Good morning,

We run electronics assembly lines in several countries and want to put a small arm beside the people who load and test products. Please design a six-axis collaborative robot arm for us. We plan on about 1,000 a year.

It must carry 3 kg, gripper included and counted at the tool face, at a reach of 622 mm from the shoulder axis to the last wrist axis. Every joint should manage 180°/s and turn at least 160° each way, the elbow at least 145°. It should return to a taught point within ±0.05 mm.

The arm stands on our 150 mm square pads, each with four M6 threads on a 110 mm circle and two 5 mm dowels midway between them. One fitter lifts it on and off, so 17 kg is the limit. Grippers follow ISO 9409-1-50-4-M6 and plug into an eight-pin M8 socket at 24 V, 1.5 A. Our cabinet supplies 48 V through an M23 plug and a 20 A breaker. Plan for 240 W in usual work.

There is no fence. ISO 10218-1 and ISO/TS 15066 apply, and nothing outside may catch a sleeve. Setters teach the arm by leading it by hand. If power fails it must hold its load, and we must be able to free a trapped person without mains power. The halls are dusty and benches get sprayed: IP54.

Our own fitters do all repairs. They should be able to change a failed drive in any joint in our workshop within half a shift, with hand tools and few kinds of spares on the shelf.

We assume that you have the usual machine shop with grinding and sheet metal work, and suppliers for forgings, mouldings, extrusions, castings, printed parts, circuit boards, motors, gears and bearings.

Kind regards,
Head of Automation

## Design

**What hangs on the shoulder**

I start with the shoulder, since it carries everything beyond it. I split the reach into 280 mm of upper arm, 240 mm of forearm and a 102 mm wrist offset, which makes 622 mm. The worst case is the arm held level, with the wrist turned so that the tool face stands about 0.66 m out. I estimate 4.5 kg of upper arm at 0.14 m, 2.7 kg of forearm at 0.39 m, two wrist links of 1.4 kg at 0.52 and 0.58 m, and 3.7 kg of tool and load at about 0.65 m. That is 5.63 kg m, or 55 N m. The elbow sees about 24 N m and the first wrist joint just under 6 N m.

Six equal joints would give the fitters one spare. But a large wrist joint is about 1.2 kg heavier than a small one, and three of them would add some 19 N m at the shoulder. Three sizes would fit the loads best and fill the shelf. I take two: large for base, shoulder and elbow, small for the wrist.

At 622 mm, ±0.05 mm is 0.00008 rad. A planetary gear with one arcminute of play already gives 0.18 mm there, so I choose strain wave gears. A second encoder in each joint reads the output itself.

The large gear is 120:1 and the small one 100:1. At 180°/s, or 30 rpm, the motors turn at 3,600 and 3,000 rpm. The large motor gives 0.85 N m. Less 0.04 N m of drag, at 73% efficiency and less 1.5 N m at the output, 0.81 × 120 × 0.73 − 1.5 leaves 69 N m. I rate the joint at 63 N m, because its gear bears 64 on average. Its peak is 105 N m, which leaves 50 N m to accelerate the stretched arm. The small joint is rated at 10 N m and peaks at 35.

**A gear that fits a 90 mm barrel**

The small joint takes a size 14 hat-type gear, 70 mm across with its own crossed roller bearing, inside a 74 mm bore. A size 20 hat unit is 90 mm across and would force the large barrel well beyond 90 mm. I use the cup-type set instead, inside a slim 60 × 76 × 8 crossed roller bearing. The price is more pieces: a steel output flange, a spline seat and two ring nuts. Flange and seat are C45 with ground bearing seats, so that the preloaded bearing keeps its fit as the joint warms.

Eight M5 screws clamp the cup: 8 × 9 kN × 0.15 × 12 mm gives 130 N m by friction, and two hardened pins add to that. The bell around the bearing leaves no room for axial screws into the next link. Its foot therefore stands in a 72 mm collar with twelve radial M4. At 105 N m and a friction of 0.15, each must press with 1.6 kN for the turning alone; the tilting moment, greatest at the base joint, adds to that and has to be worked out.

The cam sits on the motor shaft without a coupling, so it has to run true to the circular spline within about 0.02 mm. I grind the cam's pilot and the shaft's bearing seats in one holding, and check each shaft group with a dial gauge.

Behind the gear follow bearing plate, motor, spring-applied brake, encoder rings and drive board. The brakes hold 0.8 × 120 = 96 N m and 0.35 × 100 = 35 N m. Motor carriers and encoder covers are turned from 6061, which also leads heat to the housing. Shafts and centre tubes are 42CrMo4, hardened under the seal lips.

**Shells with nothing to catch**

Housings and links are A356, gravity die cast, heat-treated and milled where they fit. Milling them from solid would turn most of the metal into chips, 1,000 times a year. Pressure die casting needs steel cores that draw out, but the hollow behind each neck flange is wider than its opening. A sand core solves that. The base opens downward and needs none. Two housings share the large die with different neck inserts, and all three wrist housings are one casting.

The stationary link seams have no outside screws. At the upper arm and first wrist, four M5 lean 30° inside the neck, so that a driver reaches them through the open barrel. The forearm's other four are driven from inside its tube.

The forearm lies in the plane of the base axis, 114 mm beside the upper arm, and passes it with 29 mm to spare. A finger is safe between the tubes; a hand is not. I therefore have the controller slow the elbow and limit its force as the arm folds, to what ISO/TS 15066 allows on a hand; the speed for that has to be measured.

Turning seams are 0.5 mm wide. Behind each, a lip ring wipes a hard anodised sleeve. Moulded PC-ABS caps press on foam gaskets.

The foot is 128 mm across, with its M6 bolts in open pockets. The tool plate carries the standard face. Two buttons for guiding and storing points and the M8 socket sit in the tool body's wall.

**Wires that twist**

With less than one turn of travel I need no slip rings. Supply, CAN and two stop channels run from board to board through a 10 mm bore in the large joints and 8 mm in the small ones. The shoulder's wires take 179° over 104 mm, about 1,700°/m, so they are finely stranded, PTFE covered and laid loose. As far as the shoulder each pole is two 1 mm² wires. An 8 A fuse at the elbow protects the thinner wire beyond.

**Putting it together and taking it apart**

Each joint is a closed module, built and run in on the bench. Its output is screwed to the neighbouring link, the housing slides over it, and twelve or eight M3 clamp it to a ledge inside. The bus is then tied and connected from the cap end. Tool plate, caps and base cover close the arm.

For a repair the fitter removes the cap, disconnects the bus, takes out the ledge screws, parts the joint and unscrews the module from its link. Two kinds of module cover all six. Encoder rings have puller threads and the brake hub slides on flats, so brake and gear can also be changed singly. The motor is shrunk and bonded in, so it is changed with its carrier, shaft and bearing plate.

**Check against the email**

The model below has no keys in the caps, no way to hold the arm while a brake is open and no plug hoods. These three, the sums for collar screws and motor speed, the brake stop, the measured speed for the folding elbow and your answers on it and on the shoulder's travel hold up its release.

- Payload and reach: met, 55 N m at the shoulder against 63 rated and 6 N m at the wrist against 10, at 622 mm. The suppliers still have to confirm the gear and bearing ratings, and a heat run in the closed housing the motors'.
- Speed: missed by the elbow as it folds. Full speed there needs a gap of about 120 mm, which clears a person's arm, instead of 29, and so a wider and heavier robot; can you accept the slower elbow? Elsewhere not shown, as 180°/s is the motors' rated speed, with nothing to spare for voltage lost in the wires. That loss has to be worked out, and a faster winding chosen if it tells.
- Travel: missed at the shoulder on a wide bench, which the upper arm touches about 110° from upright. 160° needs the shoulder axis at least 280 × cos 20° + 45 = 308 mm up instead of 140, which adds mass; is 110° enough for you? The joints themselves turn ±162° at the elbow and ±179° elsewhere. The elbow reaches its 145° with the wrist turned away; near 160° the wrist meets the upper arm. Software must keep them apart.
- Repeatability: to be tested.
- Mass: met by calculation, 15 kg against 17; 10.7 kg of it lies from the upper arm outward.
- Pad, tool face and plugs: met in size. The foot has four 6.6 mm holes on 110 mm and two 5 mm dowel holes midway, the tool face four M6 on 50 mm; the sockets are M23 and eight-pin M8. The standard's fits for the tool face aren't in the model yet.
- Supply: 5 A at 48 V is 240 W, to be tested. All six joints at full load would draw 29 A for up to 2 s, which the breaker must ride through.
- Holding without power: met, 96 N m against 55, and 35 against 6.
- Freeing a person: missed, since it is slow and the arm can drop. A 48 V battery goes on the base socket and a button opens each brake, but it lies under a cap with four screws. This is the weakest answer to the email. Each cap needs a sealed, sunken key over that button. The key's way down past the wires, and how to hold the arm while a brake is open, have to be worked out.
- Contact forces and leading by hand: to be tested, since both rely on motor current. The stop functions still need their assessment to ISO 10218-1.
- Nothing to catch: missed in two places. The arm's own cables run inside and the buttons lie flush, but the sockets stand out about 14 mm at the foot and 6.5 mm at the tool, and their plugs further. Each plug needs a smooth hood that a sleeve slides off, which takes some room beside the gripper. Its shape and its hold have to be worked out on your plugs and cables.
- IP54: to be tested. The base cover, the tool plate, the three fixed link seams and the six faces where a joint's output meets its link have no gasket. All eleven need a bead of silicone sealant, which the model lacks, as they are closed, renewed after each opening.
- Repair in half a shift: to be timed.

Two trade-offs and one open risk remain. The twisting bus is a wear part whose life needs a test. A brake stop of the stretched, loaded arm may put 86 to 108 N m through a gear that bears 113. That is too close to trust unmeasured; if the test shows more, the brake must be weaker. The slanted seam screws can be retightened only with the module out.

design.py (build123d, millimetres) builds the pieces and their assembly, and ends with product, the parts list, where each made piece names the folder of its shop programs. Its other words: bodies: what moves as one, the first standing still; joins: how the copies of a body hold; joints: a tree, each at 0 in the pose drawn; couples: gears, screws, belts and cables; order: each copy with the way it comes from, and how far; show: about six seconds of the product at work; stands: false if it is held, hung or bolted down; mounted: what a wall, door or bench holds; yearly: how many are made in a year; spec: the ratings, loads, sizes and flows of such a product; drives: what moves each axis; tools: tool points with their payload; unit: two parts of one bought reducer or screw; harnesses: wires and cables with their ends, holds and runs, cut to length; tolerances: datums, sizes and fits that matter, by piece. Part 1 of 3:

FILE: design.py
"""Six-axis collaborative arm: 3 kg payload, 622 mm reach, three large and three small strain wave joints."""

import math
from dataclasses import dataclass
from functools import cache

from build123d import *


# ---- Links and pose (angles from the arm standing straight up)
BASE_HEIGHT, UPPER_ARM, FOREARM, TOOL_REACH = 80, 280, 240, 100
POSE = {1: 0, 2: 50, 3: -109, 4: 19.5, 5: -90, 6: 0}
TRAVEL = {1: 179, 2: 179, 3: 162, 4: 179, 5: 179, 6: 179}
SPEED, PAYLOAD = 180, 3

# ---- Fits and fastenings
LEAD = 0.4  # lead-in chamfer
PLAY, SLIDE, BOND, RETAIN = 0.04, 0.02, 0.05, 0.02  # on the diameter: pilots, close sliding seats, bonded seats, bonded seats that also centre
CLOSE, FLOAT = 0.005, 0.01  # on the diameter, gauged: the pilots between motor shaft and circular spline, and a flange's foot in its collar; the rear bearing's sliding seat
PRESS, SHRINK_FIT, K5 = 0.035, 0.09, 0.005  # interference on the diameter: centre tubes, stators, cams and inner rings of ball bearings
PITCH = {2: 0.4, 2.5: 0.45, 3: 0.5, 4: 0.7, 5: 0.8, 6: 1}
CLEAR = {2: 2.4, 2.5: 2.9, 3: 3.4, 4: 4.5, 5: 5.5, 6: 6.6}
HEAD_ROOM, SHORT_THREAD = {2.5: 5, 3: 6}, 4.7
DOWEL_D, DOWEL_LONG, STACK_DOWEL, DOWEL_SLIP, DOWEL_OUT = 3, 8, 20, 3.03, 3.5
DOWEL_DEEP, STACK_DOWEL_DEEP = 5, 4.5
PIN_D, PIN_LONG, PIN_SLIP, PIN_DEEP = 2, 8, 2.03, 4.5  # dowels of the encoder covers and boards
PIN_OVER_RIDGES, PIN_RIDGE = 2.1, 0.4  # the boards' dowels are grooved pins, ISO 8741
O_CORD, O_GROOVE_W, O_GROOVE_DEEP = 0.8, 1, 0.62  # static O-rings of the grease rooms

# ---- Shell
SEAM, BLEND, NECK_STEP = 0.5, 5, 0.2  # gap at a turning seam; radius at the neck's root; neck under barrel
MARK_D, MARK_DEEP, MARK_LONG = 1.5, 0.5, 3  # zero marks
WALL, CAP_WALL, CORE_R, STOCK = 5, 3.5, 1.6, 1.5  # cast walls, their inside corners, and machining stock in cored bores
SOCKET_T, SEAT_T, SEAT_CUT = 8, 7, 3  # neck flange, its thickness under screw heads, the undercut's width
SPIGOT_T, SPIGOT_H, SPIGOT_WALL = 10, 3, 4  # end wall of a tube
LEDGE_T, LEDGE_SKIN, SPOT_D = 5, 1, 6.6  # ledge that carries a joint's stack
NECK_BORE_DEEP, WEB_ROUND, WEB_ROUND_LONG = SOCKET_T + 2, 2, 24  # a neck's bore takes the cast fillets off the ledge's web; the web's rounded edge under a twisting bus
LINK_SCREW, SLANT, SLANT_SEAT, SLANT_SPOT = 5, 30, 6.6, 10  # four screws a link seam; in a neck they lean toward the barrel's open ends
ACCESS_D, ACCESS_TURN = 10, 45  # driver holes in the forearm's end wall
COLLAR_BORE, COLLAR_AF, COLLAR_H, COLLAR_SCREW, COLLAR_HOLE, COLLAR_SCREW_Z = 72, 78, 9.5, 4, 4.3, 4.4  # twelve-sided collar that takes a large joint's output
WRIST_CLOCK = -POSE[4]  # J4's module sits turned in its housing: in the assembly pose every wrist joint's driver holes stand over its output screws
ELBOW_REACH, ELBOW_FULL, ELBOW_WALL = 57, 3.2, 4

# ---- Caps
QUARTERS = range(45, 360, 90)
RING_WIDE, RING_EDGE, CAP_HIGH = 9, 1.2, 3.4
CAP_SCREW_IN, CAP_SPOT, CAP_PLAY = 4, 5.1, 0.5
CAP_T, BRIM_T, CAP_FOOT, RING_RELIEF, RING_THREAD = 1.7, 1.5, 4.6, 1.6, 5
RIM, GASKET_T, GASKET_SET, GASKET_NOTCH = 1.2, 1.5, 1, 5.8  # closed-cell foam, squeezed by a third
RECESS = BRIM_T + GASKET_SET
LUG_R, LUG_H = 4.5, 9.5
DRAFT = 0.03  # of moulded walls, as a slope

# ---- Base
FOOT_D, FOOT_RIM, CONE_TOP, CONE_BLEND = 128, 15, 66, 25
BOLT_CIRCLE, BOLTS, POCKET_FLOOR, POCKET_R, POCKET_DRAFT = 110, range(0, 360, 90), 20, 8, 2
BOLT_SPOT, BOLT_SPOT_DEEP = 12.5, 1
FOOT_DOWELS, FOOT_DOWEL_D, FOOT_DOWEL_DEEP = (45, 225), 5, 8
BASE_ROOM = [(48, 0), (46.5, 38), (37, 64), (36.5, 68)]  # radius and height of the hollow
LOBE_R, LOBE_AT = 17.5, 59  # wall behind each bolt pocket
COVER_D, COVER_T, COVER_SEAT, COVER_CIRCLE = 100, 1.5, 4, 90
INLET_ANGLE, INLET_Z, INLET_SEAT, INLET_SPOT, INLET_D, INLET_PITCH = -45, 22, 55.5, 36, 20, 1.5  # the spot face takes a 24 mm deep socket, 33 across
EARTH_ANGLE, EARTH_CIRCLE, LUG_T = 0, 58, 0.8
STAY_T, STAY_R, STAY_W, STAY_H, STAY_CORNER = 1.5, 1.5, 22, 38, 3  # cable stay: it hangs from the roof and holds the bus on J1's axis
STAY_LEG, STAY_END, STAY_BORE, STAY_SCREW, STAY_HOLES = 16, 32, 12, 4, [(27, -6), (27, 6)]

# ---- Output end of a small joint: hat-type reducer unit SHG-14-2SO with its own crossed roller bearing
FLANGE_T, FLANGE_PILOT_H, FLANGE_GAP, FLANGE_HOLE, TUBE_FOOT = 4, 1.5, 0.3, 3.5, -2
HAT_D, BRIM_BORE, BRIM_TOP, BRIM_O_RING, ROLLER = 70, 48, 7, 54, 2.5  # the last is half a roller's diagonal
HAT_SCREWS, HAT_SINK, DRIVER_HOLE = (112.5, 292.5), 6.9, 6  # two countersunk screws keep the flange on the reducer while the module is off its link

# ---- Output end of a large joint: cup-type component set CSG-20-2A inside a slim crossed roller bearing CRBS 608
CUP_LONG, BOSS_D, BOSS_BORE, BOSS_T, BOSS_CIRCLE, SPLINE_HUB, SPLINE_HUB_H = 21.5, 32, 16, 4, 24, 54, 3  # the boss with its clamp washer
BOSS_SCREW, BOSS_SCREWS, BOSS_THREAD, COLLAR_THREAD, SEAT_THREAD = 5, range(0, 360, 45), 7.3, 6.1, 4.3
BOSS_PIN_CIRCLE, BOSS_PINS = 27, (22.5, 202.5)  # two hardened pins add 110 N m to the 130 that the screws hold by friction
SLIM_BORE, SLIM_D, SLIM_INNER_LAND, SLIM_OUTER_LAND = 60, 76, 65, 71
SLIM_FIT = 0.004  # the bearing is preloaded (T1); its seats are ground to h5 and M5, and paired with the measured rings to be this tight
SLIM_INNER_SEAT, SLIM_OUTER_SEAT = SLIM_BORE + SLIM_FIT, SLIM_D - SLIM_FIT
NUT_PITCH, NUT_H, OUTER_NUT_D, NUT_SLOT, NUT_SLOT_DEEP, RELIEF_W, RELIEF_DEEP, PROUD = 0.75, 4, 78, 3, 1.2, 1.5, 0.6, 0.5
BELL_HUB, BELL_HUB_H, RUN_GAP = 36, 4.5, 0.5

# ---- Inside of every joint
SEAM_GROOVE_DEEP, SEAM_GROOVE_W, LIP = 1.5, 2, 0.3  # the last is the lips' interference on the diameter
SLEEVE_STEP, SLEEVE_T, SLEEVE_H = 0.1, 0.9, 5  # hard anodised wear sleeve under the seam ring's lip
CAM_IN, CAM_BEARING_W, CAM_BITE, CAM_THREAD = 0.5, 6.5, 3, 3.7  # the last two: how far the cam's screws and their threads enter the nose
SEAL_W, BEARING_W, TUBE_SEAL_W, WAVE_GAP = 4, 4, 3, 0.6
PLATE_SKIRT, PLATE_RIM, PLATE_WEB, PLATE_UNDER_HEAD = 3, 4.5, 6, 3
CARRIER_FLANGE, CARRIER_UNDER_HEAD, CARRIER_BACK, WINDING, LEAD_HOLE = 12.5, 9.5, 5.5, 3.5, 7
BRAKE_SCREWS, BRAKE_SEAT = (0, 120, 240), 8
MOTOR_LEAD = 90  # the brake's leads lie opposite
TRACK_W, TRACK_STEP, READER, READER_H, READ_GAP, READ_ANGLE, SHIM_T, PULLERS = 4, 5.5, 5, 5, 0.5, 270, 0.3, (0, 180)
HOOD_PILOT, HOOD_FOOT, HOOD_WEB, HOOD_BOSS, HOOD_POST, HOOD_GROOVE, HOOD_DOOR = 1.5, 8, 2, 1.5, 5.5, 6, 12  # encoder cover
WINDOW_W, WINDOW_R, HOOD_PIN, BOARD_PINS, POST_THREAD = 8, 1.5, 180, (160, 328), 5.5
BOARD_T, BOARD_HOLE, BOARD_PIN_HOLE, NOTCH_W = 1.6, 2.7, 2.05, 8
PAD_X, PAD_SIZE, PAD_SQUEEZE = 24, (10, 24), 0.5  # gap pad under a large joint's bridge
PILLAR_AF, PILLAR_STUD = 4, 4
GROMMET_LIP, GROMMET_IN, GROMMET_SQUEEZE, GRIP = 1.5, 4, 0.03, 0.3  # the squeeze is a share of the bore
PANEL_LIP, PANEL_BEAD = 1, 0.5  # of a grommet that snaps into a board or sheet
BRACKET_T, BRACKET_W, BRACKET_H, BRACKET_FOOT, BRACKET_LEAN = 1.6, 6, 9, 3.2, 1.5
TIE_SLOT, TIE_SPAN = (2.8, 1.8), 5.4

# ---- Tool end; the face is ISO 9409-1-50-4-M6
ISO_PILOT, ISO_PILOT_H, ISO_RECESS, ISO_RECESS_DEEP, ISO_CIRCLE, ISO_PIN, ISO_PIN_ANGLE = 63, 6, 31.5, 17, 50, 6, 180
ISO_THREAD_DEEP, ISO_PIN_DEEP = 9, 7
TOOL_RIM_T, RIM_CIRCLE, RIM_SCREWS, RIM_UNDER_HEAD, RIM_THREAD = 5, 71, [22.5 + 45 * k for k in range(8)], 1.8, 7
TOOL_DOWEL_OUT, TOOL_DOWEL_SLIP = 2.5, 3.01  # clocks the plate, opposite its pin hole and J6's zero mark
TOOL_BORE, TOOL_FLOOR, TOOL_SPIGOT, TOOL_BOSS, TOOL_BOSS_T = 58, 7, 3, 36, 2
FITTING_Z, BUTTONS, FITTING_D, FITTING_PITCH, FITTING_SPOT, FITTING_SEAT = -26, (180, 270), 10, 0.75, 14, 37.5
OUTLET_ANGLE = 90  # tool socket
TOOL_BOARD_D, TOOL_BOARD_BORE, TOOL_PILLAR, TOOL_PILLAR_CIRCLE = 55, 14, 5, 47

# ---- Sockets on the boards, and their pins with the wires' colours
TOOL_PLUG_R, TOOL_BOARD_TURN = 19, -90  # each fitting plugs in a quarter turn away, which leaves lead to hold it by
SIGNALS = [("CAN_H", "yellow"), ("CAN_L", "green"), ("STOP_A", "orange"), ("STOP_B", "violet")]
TOOL_SIGNALS = {1: ("AI", "white"), 2: ("AO", "brown"), 3: ("DI0", "green"), 4: ("DI1", "yellow"), 6: ("DO1", "pink"), 7: ("DO0", "blue")}  # by the tool socket's pins
TOOL_POWER = {5: ("+24V", "grey"), 8: ("GND", "red")}


@dataclass(eq=False)
class Size:
    """One joint size. Heights run along the axis from the output face toward the cap; the neck points along +x."""

    name: str
    d: float  # housing
    length: float
    neck_z: float
    neck_x: float
    pilot: float
    link_circle: float
    screws: int
    circle: float
    ledge_turn: float
    carrier_turn: float
    stack_dowel_angle: float
    ratio: int
    seam_groove: float
    main_bearing: tuple  # from and to
    race: float
    gear_top: float
    cup: float
    spline_d: float
    spline_t: float
    spline_circle: float
    spline_screws: int
    spline_o_ring: float
    tube: float
    nose: float
    seal_d: float
    cam_bore: float  # the reducer's maker allows 23 in size 20 and 17 in size 14
    cam_h: float
    front: tuple  # bearings: name, bore, outside
    rear: tuple
    top: tuple
    hub: float
    stator_d: float
    stator_long: float
    rotor_d: float
    carrier_d: float
    carrier_pilot: float
    brake_d: float
    brake_h: float
    brake_circle: float
    board_circle: float

    def __post_init__(s):
        s.r = s.d / 2
        s.neck_r = s.r - NECK_STEP
        s.bore, s.ledge_bore = s.d - 6, s.carrier_d + 1
        s.rim, s.sleeve_bore = s.bore - 2 * FLANGE_GAP, s.bore + 2 * SLEEVE_STEP
        s.groove_d, s.sleeve_d, s.sleeve_z = s.rim - 2 * SEAM_GROOVE_DEEP, s.sleeve_bore + 2 * SLEEVE_T, s.seam_groove - 0.5
        step = 360 / s.screws
        s.output_angles = [k * step for k in range(s.screws)]
        s.spline_angles = [k * 360 / s.spline_screws for k in range(s.spline_screws)]
        s.ledge_angles, s.carrier_angles = [s.ledge_turn + a for a in s.output_angles], [s.carrier_turn + a for a in range(0, 360, 90)]
        s.dowel_angle = step / 2
        s.seat_d = s.link_circle + 2 * LINK_SCREW
        s.cap_circle = s.d - 2 * CAP_SCREW_IN
        s.tube_bore, s.tube_seat, s.ring_seat, s.shaft_bore = s.top[1] - 2, s.tube - 2, s.tube - 1, s.tube + 1
        s.cam_circle, s.hub_flats, s.shaft_tip = (s.nose + s.cam_bore) / 2, s.hub - 1, s.shaft_bore + 2
        s.cam_top = s.gear_top - CAM_IN
        s.cam_z, s.cam_screw = s.cam_top - s.cam_h, s.cam_h + CAM_BITE
        s.shaft_foot = s.cam_z + TUBE_SEAL_W
        s.lead_r, s.coil_room = s.brake_d / 2 + 2, s.board_circle - 3
        s.hood_bore, s.hood_circle, s.hood_boss = s.brake_d + 2, s.carrier_d - 6, s.top[2] + 2 * HOOD_BOSS
        s.board_d, s.board_bore = s.carrier_d - 1, s.top[1] + 1
        s.output_track = (s.hood_boss + READER) / 2 + 1
        s.motor_track = s.output_track + TRACK_STEP
        s.spline_z, s.plate_top, s.front_z = s.gear_top - s.spline_t, s.gear_top + PLATE_RIM, s.gear_top + SEAL_W + 1
        s.ledge = s.plate_top + CARRIER_FLANGE
        s.ledge_top = s.ledge + LEDGE_T + LEDGE_SKIN
        s.stator_z = s.gear_top + PLATE_WEB + 1
        s.stack = (s.stator_z + WINDING, s.stator_z + s.stator_long - WINDING)
        s.rear_z = s.stator_z + s.stator_long + 1
        s.back = s.rear_z + CARRIER_BACK
        s.hood_z, s.hub_z, s.brake_top = s.back - HOOD_PILOT, s.back + 0.5, s.back + s.brake_h
        s.tip_z, s.shaft_end = s.brake_top - 1.5, s.brake_top + 2.5
        s.tube_step, s.track_top = s.brake_top + 3, s.brake_top + 6
        s.top_z = s.track_top + RUN_GAP
        s.web_top, s.tube_end = s.top_z + HOOD_WEB, s.top_z + BEARING_W
        s.board_z = s.track_top + READ_GAP + READER_H
        s.board_top = s.board_z + BOARD_T
        s.bracket_x = s.board_circle / 2 * math.cos(math.radians(QUARTERS[0]))
        s.neck = Location(Plane((s.neck_x, 0, s.neck_z), x_dir=(0, 0, 1), z_dir=(1, 0, 0)))


LARGE = Size("Large", d=90, length=112.5, neck_z=60, neck_x=54, pilot=44, link_circle=58, screws=12, circle=76, ledge_turn=0, carrier_turn=45, stack_dowel_angle=165,
             ratio=120, seam_groove=11, main_bearing=(13, 21), race=66, gear_top=35, cup=50, spline_d=70, spline_t=7.5, spline_circle=62, spline_screws=16, spline_o_ring=54,
             tube=15, nose=30, seal_d=37, cam_bore=21, cam_h=13, front=("6705", 25, 32), rear=("6704", 20, 27), top=("6701", 12, 18), hub=19.5,
             stator_d=64, stator_long=22, rotor_d=38, carrier_d=69, carrier_pilot=70, brake_d=50, brake_h=13, brake_circle=43, board_circle=62)
SMALL = Size("Small", d=80, length=99.5, neck_z=54, neck_x=48, pilot=38, link_circle=50, screws=8, circle=64, ledge_turn=32.5, carrier_turn=16, stack_dowel_angle=151,
             ratio=100, seam_groove=1.2, main_bearing=(BRIM_TOP, 18), race=53, gear_top=27.5, cup=35, spline_d=50, spline_t=6, spline_circle=44, spline_screws=8, spline_o_ring=37,
             tube=12, nose=25, seal_d=32, cam_bore=16, cam_h=9, front=("6704", 20, 27), rear=("6703", 17, 23), top=("6700", 10, 15), hub=16.5,
             stator_d=50, stator_long=16, rotor_d=30, carrier_d=57, carrier_pilot=55, brake_d=40, brake_h=11, brake_circle=33, board_circle=50)
SIZE = {1: LARGE, 2: LARGE, 3: LARGE, 4: SMALL, 5: SMALL, 6: SMALL}
BUNDLE, BRAID = {LARGE: 4.6, SMALL: 3.6}, 0.8  # the bus in upper arm and forearm, and what a braid adds
TWISTING = {LARGE: 4.8, SMALL: 3.1}  # the bus through J1 and J2, and through the wrist
BOSS_Z, RING_TOP = LARGE.spline_z - CUP_LONG, SMALL.main_bearing[1]
TUBE_SHOULDER = {LARGE: BOSS_Z, SMALL: FLANGE_T + FLANGE_PILOT_H}
FLANGE_FOOT = {LARGE: -BELL_HUB_H, SMALL: -SPIGOT_H}

FOREARM_TUBE = FOREARM - ELBOW_REACH - SMALL.neck_x
TOOL_FACE = SMALL.neck_z - TOOL_REACH
TOOL_RIM = TOOL_FACE + ISO_PILOT_H
TOOL_SPLIT = TOOL_RIM + TOOL_RIM_T

# ---- Faces where two shell pieces meet, each in its piece's frame; z points from the socket into the spigot's piece
BASE_TOP = Pos(0, 0, BASE_HEIGHT)
UPPER_ARM_END = Pos(UPPER_ARM, 0, 0) * Rot(0, 0, 180) * LARGE.neck
FOREARM_END = Pos(0, 0, FOREARM_TUBE) * Rot(0, 0, ACCESS_TURN)
WRIST_FROM_ELBOW = Pos(FOREARM, 0, 0) * Rot(0, 180, 0)
ELBOW_END = WRIST_FROM_ELBOW * SMALL.neck * FOREARM_END

# ---- Where each joint's housing (AT), module (IN) and output (OUT) stand
AT, OUT = {}, {}
BASE = Rot(0, 0, 90)
OUT[1] = BASE * BASE_TOP
AT[1] = OUT[1] * Rot(0, 0, POSE[1])
OUT[2] = AT[1] * LARGE.neck
AT[2] = OUT[2] * Rot(0, 0, POSE[2])
AT[3] = AT[2] * Pos(UPPER_ARM, 0, 0) * Rot(0, 0, 180)
OUT[3] = AT[3] * Rot(0, 0, 180 + POSE[3])
AT[4] = OUT[3] * WRIST_FROM_ELBOW
OUT[4] = AT[4] * Rot(0, 0, -POSE[4])
AT[5] = OUT[4] * SMALL.neck.inverse()
OUT[5] = AT[5] * Rot(0, 0, POSE[5])
AT[6] = OUT[5] * SMALL.neck.inverse()
OUT[6] = AT[6] * Rot(0, 0, POSE[6])
IN = {**AT, 4: AT[4] * Rot(0, 0, WRIST_CLOCK)}
SHOULDER_SEAM, ELBOW_SEAM, WRIST_SEAM = AT[2] * LARGE.neck, OUT[3] * ELBOW_END, AT[4] * SMALL.neck

HERE, FLIP = Location(), Rot(180, 0, 0)
STANDING = (Align.CENTER, Align.CENTER, Align.MIN)
CUT = Mode.SUBTRACT


# ================================================================ Features that many pieces share
def polar(r, angle):
    return r * math.cos(math.radians(angle)), r * math.sin(math.radians(angle))


def around(circle, angles, z=0, on=HERE):
    """Places on a circle of that diameter."""
    return [on * Pos(*polar(circle / 2, a), z) for a in angles]


def radial(r, angle, z):
    """A place on a side wall, with z pointing outward and x along the wall's axis."""
    return Location(Plane((*polar(r, angle), z), x_dir=(0, 0, 1), z_dir=(*polar(1, angle), 0)))


def chamfered(profile):
    """Corners (diameter, z) or (diameter, z, chamfer) as plain (radius, z) points."""
    corners, points = [Vector(p[0] / 2, p[1]) for p in profile], []
    for k, (p, c) in enumerate(zip(profile, corners)):
        beside = corners[k - 1], corners[(k + 1) % len(corners)]
        points += [c + (n - c).normalized() * p[2] for n in beside] if len(p) > 2 else [c]
    return [(p.X, p.Y) for p in points]


def turned(profile, mode=Mode.ADD, on=HERE):
    """Revolves a closed profile about z."""
    with BuildSketch(Plane(on * Plane.XZ.location)) as section:
        Polygon(*chamfered(profile), align=None)
    revolve(section.sketch, on.z_axis, mode=mode)


def ring(inside, outside, z0, z1, mode=Mode.ADD, on=HERE):
    turned([(inside, z0), (outside, z0), (outside, z1), (inside, z1)], mode, on)


def holes(places, d, depth):
    """Plain holes from each place along its z; a negative depth goes down."""
    with Locations(*[p * Pos(0, 0, min(depth, 0)) for p in places]):
        Cylinder(d / 2, abs(depth), align=STANDING, mode=CUT)


def countersinks(places, d):
    with Locations(*places):
        Cone(d / 2, 0, d / 2, align=STANDING, mode=CUT)


def tap_drill_depth(d, depth):
    return abs(depth) + 1.6 * PITCH[d]


def blind_threads(places, d, depth):
    holes(places, d, depth)
    holes(places, d - PITCH[d], math.copysign(tap_drill_depth(d, depth), depth))


def face_off(on, r, way, marks=()):
    """Machines a shell's end: all beyond the face goes (way: that side of z), the edge is broken and zero marks are cut."""
    turned([(0, 0), (2 * (r - LEAD), 0), (2 * (r + 1), -way * (1 + LEAD)), (2 * (r + 1), way * 12), (0, way * 12)], CUT, on)
    if marks:
        holes(around(2 * (r - MARK_DEEP) + MARK_D, marks, 0, on), MARK_D, -way * MARK_LONG)


def pilot_bore(s, on, depth):
    turned([(0, 0), (s.pilot + 2 * LEAD, 0), (s.pilot, -LEAD), (s.pilot, -depth), (0, -depth)], CUT, on)


def output_holes(on):
    """Threads through a flange that takes a small joint's output, and a blind hole that shuts its dowel in."""
    holes(around(SMALL.circle, SMALL.output_angles, 0, on), 3, -SOCKET_T - 1)
    dowel_hole(SMALL, on, DOWEL_D, -DOWEL_DEEP)


def collar_screws(d, on=HERE):
    """Where a large joint's radial output screws cross that diameter; z points outward."""
    return [on * radial(d / 2, a, COLLAR_SCREW_Z) for a in LARGE.output_angles]


def output_dowel(s, z=0, on=HERE):
    return around(s.link_circle if s is LARGE else s.circle, [s.dowel_angle], z, on)


def output_collar(on):
    """It stands inside the next housing's mouth and centres the output flange, onto which the screws draw its thin wall."""
    with BuildSketch(Plane(on)) as flats:
        RegularPolygon(COLLAR_AF / 2, LARGE.screws, major_radius=False, rotation=LARGE.dowel_angle)
    extrude(flats.sketch, COLLAR_H)
    turned([(0, 0), (COLLAR_BORE, 0), (COLLAR_BORE, COLLAR_H - LEAD), (COLLAR_BORE + 2 * LEAD, COLLAR_H), (0, COLLAR_H)], CUT, on * Rot(0, 0, LARGE.dowel_angle))
    holes(collar_screws(COLLAR_AF, on), COLLAR_HOLE, COLLAR_BORE - COLLAR_AF)
    reamed(output_dowel(LARGE, 0, on), DOWEL_D, -DOWEL_DEEP)


def o_ring_groove(bore, z, side):
    ring(bore, bore + 2 * O_GROOVE_W, z, z + side * O_GROOVE_DEEP, CUT)


def dowel_hole(s, on, d, depth):
    reamed(around(s.circle, [s.dowel_angle], 0, on), d, depth)


def reamed(places, d, depth):
    holes(places, d, depth)
    holes(places, round(d) - 0.2, depth + math.copysign(0.6, depth))


def slanted(s, on):
    """Where a neck's link screws cross its face; z runs along each screw into the tube."""
    return [p * Rot(0, math.copysign(SLANT, -polar(1, a)[0]), 0) for p, a in zip(around(s.link_circle, QUARTERS, 0, on), QUARTERS)]


def link_spigot(s, on):
    """The end of a tube that enters a neck."""
    d = 2 * s.neck_r
    turned([(0, -SPIGOT_H), (s.pilot - PLAY, -SPIGOT_H, LEAD), (s.pilot - PLAY, 0), (d - 2 * LEAD, 0), (d + 2, 1 + LEAD), (d + 2, -9), (0, -9)], CUT, on)
    dowel_hole(s, on, DOWEL_SLIP, DOWEL_OUT + 1)


def slanted_threads(s, on):
    holes([p * Pos(0, 0, -2) for p in slanted(s, on)], LINK_SCREW, SPIGOT_T + 6)


# ================================================================ Shell
@cache
def tee_skin(s, reach, more):
    """Barrel and neck blended into one body, each end longer by more."""
    with BuildPart() as skin:
        with Locations((0, 0, -more)):
            Cylinder(s.r, s.length + 2 * more, align=STANDING, rotation=(0, 0, 180))
        with BuildSketch(Plane((0, 0, s.neck_z), x_dir=(0, 0, 1), z_dir=(1, 0, 0))):
            Circle(s.neck_r)
        extrude(amount=reach + more)
        fillet([e for e in skin.edges() if e.geom_type not in (GeomType.LINE, GeomType.CIRCLE)], BLEND)
    return skin.part


@cache
def tee_room(s, flange_x, way_d, out_x, more):
    """The cored hollow of a T housing; it runs out through the barrel's ends and the neck's flange."""
    low, high, web_end = s.ledge - LEDGE_SKIN, s.ledge_top, s.neck_x - SOCKET_T
    mouth, throat, top = s.bore - 2 * STOCK, s.ledge_bore - 2 * STOCK, s.d - 2 * CAP_WALL
    neck = Plane((0, 0, s.neck_z), x_dir=(0, 0, 1), z_dir=(1, 0, 0))
    with BuildPart() as room:
        with BuildSketch(neck):
            Circle(s.r - WALL)
            with Locations(((low + high) / 2 - s.neck_z, 0)):  # the ledge runs on into the neck as a web
                Rectangle(high - low, s.d, mode=CUT)
            fillet(vertices().filter_by(lambda v: abs(v.Y) > 1), CORE_R + 0.5)
        extrude(amount=web_end)
        if flange_x > web_end:
            with BuildSketch(neck.offset(web_end)):
                Circle(s.r - WALL)
            extrude(amount=flange_x - web_end)
        fillet(room.edges().group_by(Axis.X)[-1], CORE_R)
        turned([(0, -more), (mouth, -more), (mouth, low), (throat, low), (throat, high), (top, high, 1), (top, s.length + more), (0, s.length + more)], on=Rot(0, 0, 180))
        with BuildSketch(neck.offset(flange_x)):
            Circle(way_d / 2)
        extrude(amount=out_x + more - flange_x)
        with BuildSketch(Plane.XY.offset(s.length - LUG_H)):  # lugs for the cap's screws
            with PolarLocations(s.cap_circle / 2 + LUG_R, len(QUARTERS), QUARTERS[0]):
                SlotCenterToCenter(2 * LUG_R, 2 * LUG_R)
            Circle(s.r - 0.5, mode=Mode.INTERSECT)
        extrude(amount=LUG_H + 1, mode=CUT)
    return room.part


def housing_room(s, more):
    return tee_room(s, s.neck_x - SOCKET_T, s.pilot - 2 * STOCK, s.neck_x, more)


def upper_arm_room(more):
    end = UPPER_ARM_END.position.X
    return tee_room(LARGE, end - SPIGOT_T, LARGE.pilot - 2 * SPIGOT_WALL, end, more)


def barrel_seats(s, clock=0):
    """What is machined in the barrel of every housing. The carrier's flange enters the bore before the board comes to the ledge."""
    module, sleeve_top = Rot(0, 0, clock), s.sleeve_z + SLEEVE_H
    face_off(Pos(0, 0, SEAM), s.r, -1, marks=(0, 180))
    face_off(Pos(0, 0, s.length), s.r, 1)
    turned([(0, SEAM), (s.sleeve_d + 2 * LEAD, SEAM), (s.sleeve_d, SEAM + LEAD), (s.sleeve_d, sleeve_top), (s.bore, sleeve_top, LEAD), (s.bore, s.ledge), (s.ledge_bore, s.ledge, LEAD),
            (s.ledge_bore, s.ledge + 2 * LEDGE_T), (0, s.ledge + 2 * LEDGE_T)], CUT, Rot(0, 0, 180))
    holes(around(s.circle, s.ledge_angles, s.ledge, module), CLEAR[3], LEDGE_T)
    holes(around(s.circle, s.ledge_angles, s.ledge + LEDGE_T, module), SPOT_D, 2 * LEDGE_SKIN)
    dowel = around(s.circle, [s.stack_dowel_angle], s.ledge, module)
    holes(dowel, DOWEL_SLIP, LEDGE_T + 2 * LEDGE_SKIN)
    countersinks(dowel, DOWEL_D + 2 * LEAD)
    holes([Pos(0, 0, s.length)], s.d - 2 * RIM, -RECESS)
    blind_threads(around(s.cap_circle, QUARTERS, s.length - RECESS), 2.5, -RING_THREAD)


def web_run_outs(s):
    """The middles of the two round ends in which the web's rounded edge runs out."""
    return [s.neck * Pos(s.ledge_top + WEB_ROUND - s.neck_z, side * WEB_ROUND_LONG / 2, -NECK_BORE_DEEP - WEB_ROUND) for side in (-1, 1)]


def round_web(s):
    """The bus lies on this edge while the next joint twists it."""
    for end in web_run_outs(s):
        with BuildSketch(Plane(end * Plane.XZ.location)) as cove, Locations((-2 * WEB_ROUND, 0)):
            Rectangle(2 * WEB_ROUND, 2 * WEB_ROUND, align=Align.MIN)
            Circle(WEB_ROUND, mode=CUT)
        revolve(cove.sketch, end.z_axis, mode=CUT)
    extrude(cove.sketch, WEB_ROUND_LONG, mode=CUT)


def make_housing(s, carries_tube, clock=0):
    """Its neck is machined either for a tube or for the next joint's output."""
    with BuildPart() as part:
        add(tee_skin(s, s.neck_x, 1))
        add(housing_room(s, 2), mode=CUT)
        barrel_seats(s, clock)
        face_off(s.neck, s.neck_r, 1, marks=(90, 270))
        pilot_bore(s, s.neck, NECK_BORE_DEEP)
        if carries_tube:
            holes([p * Pos(0, 0, -SLANT_SEAT) for p in slanted(s, s.neck)], SLANT_SPOT, -s.r)
            holes([p * Pos(0, 0, 2) for p in slanted(s, s.neck)], CLEAR[LINK_SCREW], -SLANT_SEAT - 3)
            dowel_hole(s, s.neck, DOWEL_D, -DOWEL_DEEP)
        elif s is LARGE:
            output_collar(s.neck)
            round_web(s)
        else:
            output_holes(s.neck)
            round_web(s)
    return part.part


def make_large_housing():
    return make_housing(LARGE, False)


def make_shoulder_housing():
    return make_housing(LARGE, True)


def make_small_housing():
    return make_housing(SMALL, False)


def make_forearm_housing():
    return make_housing(SMALL, True, WRIST_CLOCK)


def make_upper_arm():
    with BuildPart() as part:
        add(tee_skin(LARGE, UPPER_ARM_END.position.X + SPIGOT_H, 1))
        add(upper_arm_room(5), mode=CUT)
        barrel_seats(LARGE)
        link_spigot(LARGE, UPPER_ARM_END)
        slanted_threads(LARGE, UPPER_ARM_END)
    return part.part


@cache
def elbow_loft(wall):
    """Ovals that fan round the inside corner from the J3 seam to the forearm seam, and run straight on past both."""
    def oval(inner, outer, half):
        deep = (inner - outer) / 2 - (inner - outer).normalized() * wall
        return [(inner + outer) / 2 + deep * x + Vector(0, (half - wall) * y, 0) for x, y in (polar(1, a) for a in range(0, 181, 10))]

    r0, r1, drop, runs = LARGE.r, SMALL.neck_r, SMALL.neck_z, (7, 14)
    ovals = [oval(Vector(r0, 0, z), Vector(-r0, 0, 2 * z), r0) for z in runs[::-1]]
    for k in range(13):
        c, n = (abs(v) for v in polar(1, 7.5 * k))
        full = (c ** ELBOW_FULL + n ** ELBOW_FULL) ** (-1 / ELBOW_FULL)
        inner = Vector(ELBOW_REACH - (ELBOW_REACH - r0) * c, 0, -(drop - r1) * n)
        outer = Vector(ELBOW_REACH - (ELBOW_REACH + r0) * full * c, 0, -(drop + r1) * full * n)
        ovals.append(oval(inner, outer, r1 + (r0 - r1) * c * c))
    ovals += [oval(Vector(ELBOW_REACH + x, 0, r1 - drop), Vector(ELBOW_REACH + 2 * x, 0, -r1 - drop), r1) for x in runs]
    sides = [Face.make_surface_from_array_of_points([[(p.X, side * p.Y, p.Z) for p in row] for row in ovals], tol=0.002, min_deg=3) for side in (1, -1)]
    rims = [e for side in sides for e in side.edges() if abs(e.center().Y) > 1]
    ends = [Face(Wire([e for e in rims if (e.center().Z > 0) == top])) for top in (True, False)]
    return Solid(Shell(sides + ends)).fix()


def elbow_body(wall, top, front):
    """The bend, cut square at z = top and x = front."""
    with BuildPart() as body:
        add(elbow_loft(wall))
        with Locations((front, 0, top)):
            Box(FOREARM, FOREARM, FOREARM, align=(Align.MAX, Align.CENTER, Align.MAX), mode=Mode.INTERSECT)
    return body.part


def elbow_room(more):
    """The elbow's cored hollow."""
    with BuildPart() as room:
        add(elbow_body(ELBOW_WALL, -SOCKET_T, ELBOW_REACH - SPIGOT_T))
        fillet(room.faces().filter_by(GeomType.PLANE).edges(), CORE_R)
        ring(0, LARGE.pilot - 2 * STOCK, -SOCKET_T - 1, more)
        ring(0, SMALL.pilot - 2 * SPIGOT_WALL, -more, SPIGOT_T + 1, on=ELBOW_END)
    return room.part


def make_elbow():
    with BuildPart() as part:
        add(elbow_body(0, 1, ELBOW_REACH + SPIGOT_H + 1))
        add(elbow_room(5), mode=CUT)
        face_off(HERE, LARGE.r, 1, marks=(0, 180))
        output_collar(HERE)
        link_spigot(SMALL, ELBOW_END)
        holes(around(SMALL.link_circle, QUARTERS, 0, ELBOW_END), LINK_SCREW, SPIGOT_T + 1)
    return part.part


def forearm_room(more):
    """The forearm's cored hollow."""
    s = SMALL
    first, wide, last, end = s.pilot - 2 * SPIGOT_WALL, s.d - 2 * ELBOW_WALL, s.pilot - 2 * STOCK, FOREARM_TUBE - SOCKET_T
    with BuildPart() as room:
        turned([(0, -more), (first, -more), (first, SPIGOT_T), (wide, SPIGOT_T, 2), (wide, end, 2), (last, end), (last, FOREARM_TUBE + more), (0, FOREARM_TUBE + more)])
    return room.part


def make_forearm_tube():
    s = SMALL
    with BuildPart() as part:
        ring(0, 2 * s.neck_r, -SPIGOT_H - 1, FOREARM_TUBE + 1)
        add(forearm_room(5), mode=CUT)
        link_spigot(s, HERE)
        slanted_threads(s, HERE)
        holes(around(s.link_circle, [a + ACCESS_TURN for a in QUARTERS]), ACCESS_D, SPIGOT_T + 1)
        face_off(FOREARM_END, s.neck_r, 1)
        pilot_bore(s, FOREARM_END, SOCKET_T)
        holes([FOREARM_END * Pos(0, 0, -SEAT_T)], s.seat_d, -SEAT_CUT)
        holes(around(s.link_circle, QUARTERS, 0, FOREARM_END), CLEAR[LINK_SCREW], -SOCKET_T)
        dowel_hole(s, FOREARM_END, DOWEL_D, -DOWEL_DEEP)
    return part.part


INLET = radial(INLET_SEAT, INLET_ANGLE, INLET_Z)
STAY = Rot(0, 0, INLET_ANGLE + 180) * Pos(0, 0, BASE_ROOM[-1][1] - STAY_H)
STAY_SCREWS = [STAY * Pos(x, y, STAY_H) for x, y in STAY_HOLES]


def base_skin(more):
    """The flared foot with its bolt pockets; the upright bands lean in by one degree for the die."""
    lean, foot, top = math.tan(math.radians(1)), FOOT_D / 2, BASE_HEIGHT + COLLAR_H + more
    with BuildPart() as skin:
        with BuildSketch(Plane.XZ.rotated((0, 0, INLET_ANGLE))) as side:
            Polygon((0, -more), (foot + more * lean, -more), (foot - FOOT_RIM * lean, FOOT_RIM), (LARGE.r + (BASE_HEIGHT - CONE_TOP) * lean, CONE_TOP),
                    (LARGE.r - (top - BASE_HEIGHT) * lean, top), (0, top), align=None)
            fillet(side.vertices().filter_by(lambda v: 0 < v.Y < BASE_HEIGHT), CONE_BLEND)
        revolve(axis=Axis.Z)
        with BuildSketch(Plane.XY.offset(POCKET_FLOOR)):
            with PolarLocations(BOLT_CIRCLE / 2 + 2 * POCKET_R * math.sqrt(2), len(BOLTS)):
                RectangleRounded(6 * POCKET_R - 1, 6 * POCKET_R - 1, POCKET_R - 0.5, rotation=45)
        extrude(amount=CONE_TOP - POCKET_FLOOR, taper=-POCKET_DRAFT, mode=CUT)
    return skin.part


def base_room(more):
    """The base's hollow."""
    roof, way, top = BASE_ROOM[-1][1], LARGE.pilot - 2 * STOCK, BASE_HEIGHT + COLLAR_H + more
    with BuildPart() as room:
        turned([(0, -more), (2 * BASE_ROOM[0][0], -more), *((2 * r, z, CORE_R) for r, z in BASE_ROOM[1:]), (way, roof), (way - 1.5, top), (0, top)])
        with PolarLocations(LOBE_AT, len(BOLTS)):
            with Locations((0, 0, -more)):
                Cone(LOBE_R, LOBE_R + 2.5, roof, align=STANDING, mode=CUT)
    return room.part


def make_base():
    bolts = around(BOLT_CIRCLE, BOLTS, POCKET_FLOOR)
    with BuildPart() as part:
        add(base_skin(STOCK))
        add(base_room(STOCK), mode=CUT)
        face_off(HERE, FOOT_D / 2, -1)
        face_off(BASE_TOP, LARGE.r, 1, marks=(0, 180))
        output_collar(BASE_TOP)
        holes(around(EARTH_CIRCLE, [EARTH_ANGLE], BASE_HEIGHT), 4, BASE_ROOM[-1][1] - BASE_HEIGHT)
        holes(STAY_SCREWS, STAY_SCREW, BASE_HEIGHT - BASE_ROOM[-1][1])
        holes(bolts, CLEAR[6], -POCKET_FLOOR)
        holes(bolts, BOLT_SPOT, -BOLT_SPOT_DEEP)
        reamed(around(BOLT_CIRCLE, FOOT_DOWELS), FOOT_DOWEL_D, FOOT_DOWEL_DEEP)
        holes([HERE], COVER_D + 0.6, COVER_SEAT)
        blind_threads(around(COVER_CIRCLE, BOLTS, COVER_SEAT), 3, SOCKET_T)
        holes([INLET], INLET_SPOT, 12)
        holes([INLET], INLET_D, -14)
    return part.part


def make_base_cover():
    with BuildPart() as part:
        Cylinder(COVER_D / 2, COVER_T, align=STANDING)
        holes(around(COVER_CIRCLE, BOLTS), CLEAR[3], COVER_T)
    return part.part


def make_cable_stay():
    """A bent strip: its shelf lies on z = 0 round J1's axis, its flange under the base's roof."""
    start, back, under = -STAY_W / 2, STAY_LEG + STAY_T, STAY_H - STAY_T
    with BuildPart() as part:
        with BuildSketch(Plane.XZ) as side:
            Polygon((start, 0), (back, 0), (back, under), (STAY_END, under), (STAY_END, STAY_H), (STAY_LEG, STAY_H), (STAY_LEG, STAY_T), (start, STAY_T), align=None)
            for r, corners in ((STAY_R, [(STAY_LEG, STAY_T), (back, under)]), (STAY_R + STAY_T, [(back, 0), (STAY_LEG, STAY_H)])):
                fillet([side.vertices().sort_by_distance(corner)[0] for corner in corners], r)
        extrude(amount=STAY_W, both=True)
        with BuildSketch(), Locations(((start + STAY_END) / 2, 0)):
            RectangleRounded(STAY_END - start, STAY_W, STAY_CORNER)
        extrude(amount=STAY_H, mode=Mode.INTERSECT)
        holes([HERE], STAY_BORE, STAY_T)
        holes([Pos(x, y, under) for x, y in STAY_HOLES], CLEAR[STAY_SCREW], STAY_T)
    return part.part


# ================================================================ Caps; z = 0 is the housing's end
def cap_ring_profile(s):
    inside = s.d - 2 * RING_WIDE
    relief = inside + 2 * RING_RELIEF
    return [(relief + 0.2, 0), (s.d, 0), (s.d - 0.06, RING_EDGE), (inside + 2, CAP_HIGH), (inside, CAP_HIGH), (inside + 0.1, RING_RELIEF), (relief, RING_RELIEF)]


def make_cap_ring(s):
    with BuildPart() as part:
        turned(cap_ring_profile(s))
        holes(around(s.cap_circle, QUARTERS), CLEAR[2.5], RING_EDGE)
        holes(around(s.cap_circle, QUARTERS, RING_EDGE), CAP_SPOT, CAP_HIGH)
    return part.part


def cap_profile(s):
    face, brim = s.d - 2 * RING_WIDE - CAP_PLAY, s.d - 2 * RIM - CAP_PLAY
    inside = face - 1.3 * CAP_T
    return [(0, CAP_HIGH - CAP_T), (inside - 0.2, CAP_HIGH - CAP_T), (inside, -BRIM_T), (brim, -BRIM_T), (brim - 0.1, 0), (face + 0.15, 0), (face, CAP_HIGH), (0, CAP_HIGH)]


def make_cap(s):
    """Its brim reaches under the ring onto the gasket; four feet carry the screws' force and set the squeeze."""
    with BuildPart() as part:
        turned(cap_profile(s))
        with Locations(*around(s.cap_circle, QUARTERS, -RECESS)):
            Cone(CAP_FOOT / 2, CAP_FOOT / 2 + DRAFT * GASKET_SET, GASKET_SET, align=STANDING)
        holes(around(s.cap_circle, QUARTERS), CLEAR[2.5], -RECESS)
    return part.part


def gasket_sizes(s):
    return s.d - 2 * RING_WIDE, s.d - 2 * RIM - 0.2


def gasket_notches(s):
    return around(s.cap_circle + 1, QUARTERS)


def make_cap_gasket(s):
    """It seals on the housing's wall, and on the lugs inside of the screws."""
    with BuildPart() as part:
        ring(*gasket_sizes(s), 0, GASKET_T)
        holes(gasket_notches(s), GASKET_NOTCH, GASKET_T)
    return part.part


# ================================================================ Tool end, in the frame of J6's output
FITTINGS = [radial(FITTING_SEAT, a, FITTING_Z) for a in (*BUTTONS, OUTLET_ANGLE)]
TOOL_BOARD_Z = -TOOL_FLOOR - TOOL_PILLAR
TOOL_BOARD = Pos(0, 0, TOOL_BOARD_Z) * Rot(0, 0, TOOL_BOARD_TURN) * FLIP
TOOL_BODY_PROFILE = [(TOOL_BORE, TOOL_SPLIT, LEAD), (SMALL.d, TOOL_SPLIT), (SMALL.d, 0, LEAD), (SMALL.pilot, 0, LEAD),
                     (SMALL.pilot, -TOOL_FLOOR, LEAD), (TOOL_BORE, -TOOL_FLOOR)]
RECESS_FLOOR = TOOL_FACE + ISO_RECESS_DEEP
TOOL_PLATE_PROFILE = [(0, RECESS_FLOOR), (ISO_RECESS, RECESS_FLOOR), (ISO_RECESS, TOOL_FACE, LEAD), (ISO_PILOT, TOOL_FACE, LEAD), (ISO_PILOT, TOOL_RIM),
                      (SMALL.d, TOOL_RIM, LEAD), (SMALL.d, TOOL_SPLIT), (TOOL_BORE - PLAY, TOOL_SPLIT), (TOOL_BORE - PLAY, TOOL_SPLIT + TOOL_SPIGOT, LEAD),
                      (TOOL_BOSS, TOOL_SPLIT + TOOL_SPIGOT), (TOOL_BOSS, RECESS_FLOOR + TOOL_BOSS_T, 1), (0, RECESS_FLOOR + TOOL_BOSS_T)]
TOOL_DOWEL = around(RIM_CIRCLE, [ISO_PIN_ANGLE + 180], TOOL_SPLIT)


def make_tool_body():
    with BuildPart() as part:
        turned(TOOL_BODY_PROFILE)
        blind_threads(around(SMALL.circle, SMALL.output_angles), 3, -SOCKET_T)
        dowel_hole(SMALL, HERE, DOWEL_D, -DOWEL_DEEP)
        reamed(TOOL_DOWEL, DOWEL_D, DOWEL_LONG - TOOL_DOWEL_OUT + 0.5)
        holes(around(SMALL.d - 2 * MARK_DEEP + MARK_D, [ISO_PIN_ANGLE]), MARK_D, -MARK_LONG)
        blind_threads(around(RIM_CIRCLE, RIM_SCREWS, TOOL_SPLIT), 3, RIM_THREAD)
        holes(around(TOOL_PILLAR_CIRCLE, QUARTERS), 2.5, -TOOL_FLOOR)
        holes(FITTINGS, FITTING_SPOT, 5)
        holes(FITTINGS, FITTING_D, -11)
    return part.part

def make_tool_plate():
    with BuildPart() as part:
        turned(TOOL_PLATE_PROFILE)
        blind_threads(around(ISO_CIRCLE, QUARTERS, TOOL_FACE), 6, ISO_THREAD_DEEP)
        reamed(around(ISO_CIRCLE, [ISO_PIN_ANGLE], TOOL_FACE), ISO_PIN, ISO_PIN_DEEP)
        reamed(TOOL_DOWEL, TOOL_DOWEL_SLIP, -TOOL_DOWEL_OUT - 0.2)
        holes(around(RIM_CIRCLE, RIM_SCREWS, TOOL_RIM), CLEAR[3], TOOL_RIM_T)
        holes(around(RIM_CIRCLE, RIM_SCREWS, TOOL_RIM), HEAD_ROOM[3], TOOL_RIM_T - RIM_UNDER_HEAD)
    return part.part


def make_tool_board():
    with BuildPart() as part:
        ring(TOOL_BOARD_BORE, TOOL_BOARD_D, 0, BOARD_T)
        holes(around(TOOL_PILLAR_CIRCLE, QUARTERS), BOARD_HOLE, BOARD_T)
    return part.part


# ================================================================ Made pieces of a joint
def tube_seat(s):
    """The bore of an output flange, from the top down."""
    return [(s.tube_seat, TUBE_SHOULDER[s], 0.3), (s.tube_seat, TUBE_FOOT), (s.tube_bore, TUBE_FOOT), (s.tube_bore, FLANGE_FOOT[s], 0.3)]


def seam_groove(s):
    ring(s.groove_d, s.bore, s.seam_groove, s.seam_groove + SEAM_GROOVE_W, CUT)


SMALL_FLANGE_PROFILE = [(SMALL.pilot - PLAY, -SPIGOT_H, LEAD), (SMALL.pilot - PLAY, 0), (SMALL.rim, 0, 0.3), (SMALL.rim, FLANGE_T, 0.3), (BRIM_BORE - PLAY, FLANGE_T),
                        (BRIM_BORE - PLAY, TUBE_SHOULDER[SMALL], LEAD), *tube_seat(SMALL)]


def make_small_output_flange():
    s = SMALL
    with BuildPart() as part:
        turned(SMALL_FLANGE_PROFILE)
        seam_groove(s)
        o_ring_groove(BRIM_O_RING, FLANGE_T, -1)
        holes(around(s.circle, [*s.output_angles, *HAT_SCREWS]), FLANGE_HOLE, FLANGE_T)
        countersinks(around(s.circle, HAT_SCREWS), HAT_SINK)
        holes(output_dowel(s), DOWEL_SLIP, FLANGE_T)
    return part.part


def large_flange_profile(grinding=0):
    """A bell: its foot stands in the link's collar, its floor carries the cup, and its wall the main bearing's outer ring."""
    s, foot, waist = LARGE, COLLAR_BORE - CLOSE + grinding, COLLAR_H + RUN_GAP
    seat, step, top = s.main_bearing[0], s.main_bearing[1] - PROUD, s.main_bearing[1] + NUT_H + PROUD
    nut_room, nut_floor, cup_room = SLIM_INNER_LAND + 2 * RUN_GAP, seat - NUT_H - RUN_GAP, s.cup + 3
    return [(BELL_HUB, -BELL_HUB_H, LEAD), (BELL_HUB, 0), (foot, 0, LEAD + grinding / 2), (foot, waist), (s.rim, waist, 0.3), (s.rim, top, LEAD), (OUTER_NUT_D, top, LEAD), (OUTER_NUT_D, step),
            (SLIM_OUTER_SEAT - grinding, step, 0.3 + grinding / 2), (SLIM_OUTER_SEAT - grinding, seat), (SLIM_OUTER_LAND, seat), (SLIM_OUTER_LAND, seat - RUN_GAP),
            (nut_room, seat - RUN_GAP), (nut_room, nut_floor), (cup_room, nut_floor), (cup_room, BOSS_Z), *tube_seat(s)]


def make_large_output_flange():
    with BuildPart() as part:
        turned(large_flange_profile(), on=Rot(0, 0, LARGE.dowel_angle))
        seam_groove(LARGE)
        blind_threads(around(BOSS_CIRCLE, BOSS_SCREWS, BOSS_Z), BOSS_SCREW, -BOSS_THREAD)
        reamed(around(BOSS_PIN_CIRCLE, BOSS_PINS, BOSS_Z), DOWEL_D, -DOWEL_DEEP)
        blind_threads(collar_screws(COLLAR_BORE), COLLAR_SCREW, -COLLAR_THREAD)
        reamed(output_dowel(LARGE), DOWEL_SLIP, DOWEL_OUT + 0.5)
    return part.part


SEAT_FOOT = LARGE.main_bearing[0] - NUT_H
SEAT_RELIEF = LARGE.main_bearing[0] + PROUD - RELIEF_W


def spline_seat_profile(grinding=0):
    s, seat, shoulder, recess = LARGE, SLIM_INNER_SEAT + grinding, LARGE.main_bearing[1], SPLINE_HUB + 2 * O_GROOVE_W
    return [(SPLINE_HUB, SEAT_FOOT, 0.3), (SLIM_BORE, SEAT_FOOT, LEAD), (SLIM_BORE, SEAT_RELIEF), (seat, SEAT_RELIEF + RELIEF_W), (seat, shoulder), (SLIM_INNER_LAND, shoulder),
            (SLIM_INNER_LAND, shoulder + RUN_GAP), (s.spline_d - 1, shoulder + RUN_GAP, 0.3), (s.spline_d - 1, s.spline_z, 0.3),
            (recess, s.spline_z), (recess, s.spline_z - O_GROOVE_DEEP), (SPLINE_HUB, s.spline_z - O_GROOVE_DEEP)]


def make_spline_seat():
    """It carries a large joint's circular spline on the main bearing's inner ring."""
    with BuildPart() as part:
        turned(spline_seat_profile())
        ring(SLIM_BORE - 2 * RELIEF_DEEP, SLIM_BORE + 1, SEAT_RELIEF, SEAT_RELIEF + RELIEF_W, CUT)
        blind_threads(around(LARGE.spline_circle, LARGE.spline_angles, LARGE.spline_z), 3, -SEAT_THREAD)
    return part.part


def nut_profile(inside, outside, lead=LEAD):
    return [(inside, 0, lead), (outside, 0, LEAD), (outside, NUT_H, LEAD), (inside, NUT_H, lead)]


def make_ring_nut(inside, outside):
    """It bears on z = 0, and has four slots for a socket; set with thread locker."""
    with BuildPart() as part:
        turned(nut_profile(inside, outside))
        with Locations((0, 0, NUT_H - NUT_SLOT_DEEP)), PolarLocations((inside + outside) / 4, len(QUARTERS), QUARTERS[0]):
            Box(outside - inside, NUT_SLOT, NUT_SLOT_DEEP, align=STANDING, mode=CUT)
    return part.part


def make_inner_ring_nut():
    return make_ring_nut(SLIM_BORE, SLIM_INNER_LAND)


def make_outer_ring_nut():
    return make_ring_nut(SLIM_OUTER_LAND, OUTER_NUT_D)


def sleeve_profile(s):
    return [(s.sleeve_bore, 0, LEAD), (s.sleeve_d - BOND, 0), (s.sleeve_d - BOND, SLEEVE_H), (s.sleeve_bore, SLEEVE_H)]


def make_wear_sleeve(s):
    with BuildPart() as part:
        turned(sleeve_profile(s))
    return part.part


def tube_seats(s):
    """Its ground diameters from the foot up, each with its from and to: in the flange, the cup's pilot, under the seal, encoder ring, bearing."""
    step = TUBE_SHOULDER[s]
    pilot = [(BOSS_BORE - SLIDE, step, step + BOSS_T - 1)] if s is LARGE else []
    return [(s.tube_seat + PRESS, TUBE_FOOT + 0.5, step), *pilot, (s.tube, pilot[0][2] if pilot else step, s.tube_step),
            (s.ring_seat - RETAIN, s.tube_step, s.top_z), (s.top[1] + K5, s.top_z, s.tube_end)]


def tube_profile(s, grinding=0):
    """Pressed into the flange at its foot, hardened under the seal, and carried by a ball bearing right above the encoder ring."""
    (seat, foot, step), *rest = tube_seats(s)
    return [(s.tube_bore, foot), (seat + grinding, foot, 0.3 + grinding / 2), (seat + grinding, step),
            *(corner for d, z0, z1 in rest for corner in ((d + grinding, z0), (d + grinding, z1, 0.25))), (s.tube_bore, s.tube_end, LEAD)]


def make_centre_tube(s):
    with BuildPart() as part:
        turned(tube_profile(s))
    return part.part


def shaft_profile(s, grinding=0):
    """Cam's pilot, hardened nose under the seal, front bearing, rotor, rear bearing, brake hub, encoder ring. Pilot and bearing seats are ground to k5 in one holding."""
    pilot, nose, front, rear, tip = (d + grinding for d in (s.cam_bore + K5, s.nose - SLIDE, s.front[1] + K5, s.rear[1] + K5, s.shaft_tip - RETAIN))
    rotor, collar, shoulder, face = s.front[1] - 0.5 - BOND, s.front[1] + 2, s.rear[1] + 1.6, s.cam_top - grinding / 2
    return [(s.shaft_bore, s.shaft_foot, 0.3), (pilot, s.shaft_foot, LEAD + grinding / 2), (pilot, face), (nose, face, LEAD + grinding),
            (nose, s.front_z - 0.5, LEAD), (collar, s.front_z - 0.5), (collar, s.front_z), (front, s.front_z),
            (front, s.front_z + BEARING_W - 0.6), (rotor, s.front_z + BEARING_W - 0.1), (rotor, s.stack[1]), (shoulder, s.stack[1] + 2), (shoulder, s.rear_z), (rear, s.rear_z),
            (rear, s.hub_z), (s.hub - BOND, s.hub_z), (s.hub - BOND, s.tip_z, 0.2), (tip, s.tip_z), (tip, s.shaft_end, 0.3), (s.shaft_bore, s.shaft_end)]


def make_motor_shaft(s):
    with BuildPart() as part:
        turned(shaft_profile(s))
        with Locations(*around(s.hub_flats + 2, (0, 180), s.hub_z)):  # flats that drive the brake's hub
            Box(2, s.hub, s.tip_z - s.hub_z, align=STANDING, mode=CUT)
        blind_threads(around(s.cam_circle, QUARTERS, s.cam_top), 2, CAM_THREAD)
    return part.part


def plate_profile(s):
    """The lower half of the front bearing's seat centres the ring without play; the upper half has room for the bond that keeps it in."""
    g, rim, spigot, seat = s.gear_top, s.bore - PLAY, s.carrier_pilot - CLOSE, s.front[2]
    half, top = s.front_z + BEARING_W / 2, s.front_z + BEARING_W
    return [(s.spline_d, g - PLATE_SKIRT, LEAD), (rim, g - PLATE_SKIRT, LEAD), (rim, s.plate_top, LEAD), (spigot, s.plate_top), (spigot, g + PLATE_WEB, 0.3),
            (seat + 4.5, g + PLATE_WEB), (seat + 4.5, top, 0.3), (seat + BOND, top, 0.3), (seat + BOND, half), (seat, half), (seat, s.front_z),
            (seat - 1.6, s.front_z), (seat - 1.6, g + SEAL_W), (s.seal_d, g + SEAL_W), (s.seal_d, g, LEAD), (s.spline_d, g)]


def driver_holes(s):
    """Where a small joint's output screws and their driver pass plate and carrier, so that the closed module goes on and off its link."""
    return around(s.circle, s.output_angles, s.ledge)


def make_bearing_plate(s):
    through = -PLATE_RIM - PLATE_SKIRT
    with BuildPart() as part:
        turned(plate_profile(s))
        o_ring_groove(s.spline_o_ring, s.gear_top, 1)
        holes(around(s.spline_circle, s.spline_angles, s.gear_top), CLEAR[3], PLATE_WEB)
        holes(around(s.spline_circle, s.spline_angles, s.gear_top + PLATE_UNDER_HEAD), HEAD_ROOM[3], PLATE_WEB)
        holes(around(s.circle, s.ledge_angles, s.plate_top), 3, through)
        holes(around(s.circle, s.carrier_angles, s.plate_top), 2.5, through)
        reamed(around(s.circle, [s.stack_dowel_angle], s.plate_top), DOWEL_SLIP, -STACK_DOWEL_DEEP)
        if s is SMALL:
            holes(driver_holes(s), DRIVER_HOLE, -s.ledge)
    return part.part


def carrier_profile(s):
    rim, floor, seat = s.bore - 0.4, s.gear_top + PLATE_WEB + 0.3, s.rear[2] + FLOAT
    pocket, pilot = s.rear_z + BEARING_W + WAVE_GAP, s.hood_bore - SLIDE
    return [(s.carrier_pilot, s.plate_top, LEAD), (rim, s.plate_top, LEAD), (rim, s.ledge, 1), (s.carrier_d, s.ledge), (s.carrier_d, s.hood_z, LEAD), (pilot, s.hood_z), (pilot, s.back, 0.3),
            (seat - 3, s.back), (seat - 3, pocket), (seat, pocket), (seat, s.rear_z, 0.3), (s.coil_room, s.rear_z), (s.coil_room, s.stack[1]),
            (s.stator_d, s.stack[1]), (s.stator_d, floor, LEAD), (s.carrier_pilot, floor)]


def make_motor_carrier(s):
    with BuildPart() as part:
        turned(carrier_profile(s))
        holes(around(s.circle, s.ledge_angles, s.plate_top), CLEAR[3], CARRIER_FLANGE)
        holes(around(s.circle, s.carrier_angles, s.plate_top), CLEAR[2.5], CARRIER_FLANGE)
        holes(around(s.circle, s.carrier_angles, s.plate_top + CARRIER_UNDER_HEAD), HEAD_ROOM[2.5], CARRIER_FLANGE)
        holes(around(s.circle, [s.stack_dowel_angle], s.plate_top), DOWEL_SLIP, CARRIER_FLANGE)
        holes(around(s.brake_circle, BRAKE_SCREWS, s.back), 2.5, -CARRIER_BACK)
        blind_threads(around(s.hood_circle, BRAKE_SCREWS, s.hood_z), 2.5, -SHORT_THREAD)
        reamed(around(s.hood_circle, [HOOD_PIN], s.hood_z), PIN_D, -PIN_DEEP)
        holes(around(2 * s.lead_r, [MOTOR_LEAD], s.back), LEAD_HOLE, -CARRIER_BACK - 1)
        if s is SMALL:
            holes(driver_holes(s), DRIVER_HOLE, -CARRIER_FLANGE)
    return part.part


def cover_profile(s):
    seat = s.top[2] + SLIDE
    return [(s.hood_bore, s.hood_z, 0.3), (s.carrier_d, s.hood_z, LEAD), (s.carrier_d, s.web_top), (s.hood_boss, s.web_top), (s.hood_boss, s.tube_end),
            (seat, s.tube_end), (seat, s.top_z, 0.3), (s.hood_bore, s.top_z)]


def side_slots(r, wide, angles, z0, z1):
    """Slots with a round end that come in from outside as far as r."""
    with BuildSketch(Plane.XY.offset(z0)) as slots:
        with Locations(*[Rot(0, 0, a) * Pos(r + 2 * wide, 0) for a in angles]):
            SlotOverall(4 * wide, wide)
    extrude(slots.sketch, z1 - z0, mode=CUT)


LEAD_WAYS = (MOTOR_LEAD, MOTOR_LEAD + 180)
WINDOW_LONG = TRACK_STEP + READER + 1


def window(s):
    return Rot(0, 0, READ_ANGLE) * Pos(s.output_track + TRACK_STEP / 2, 0)
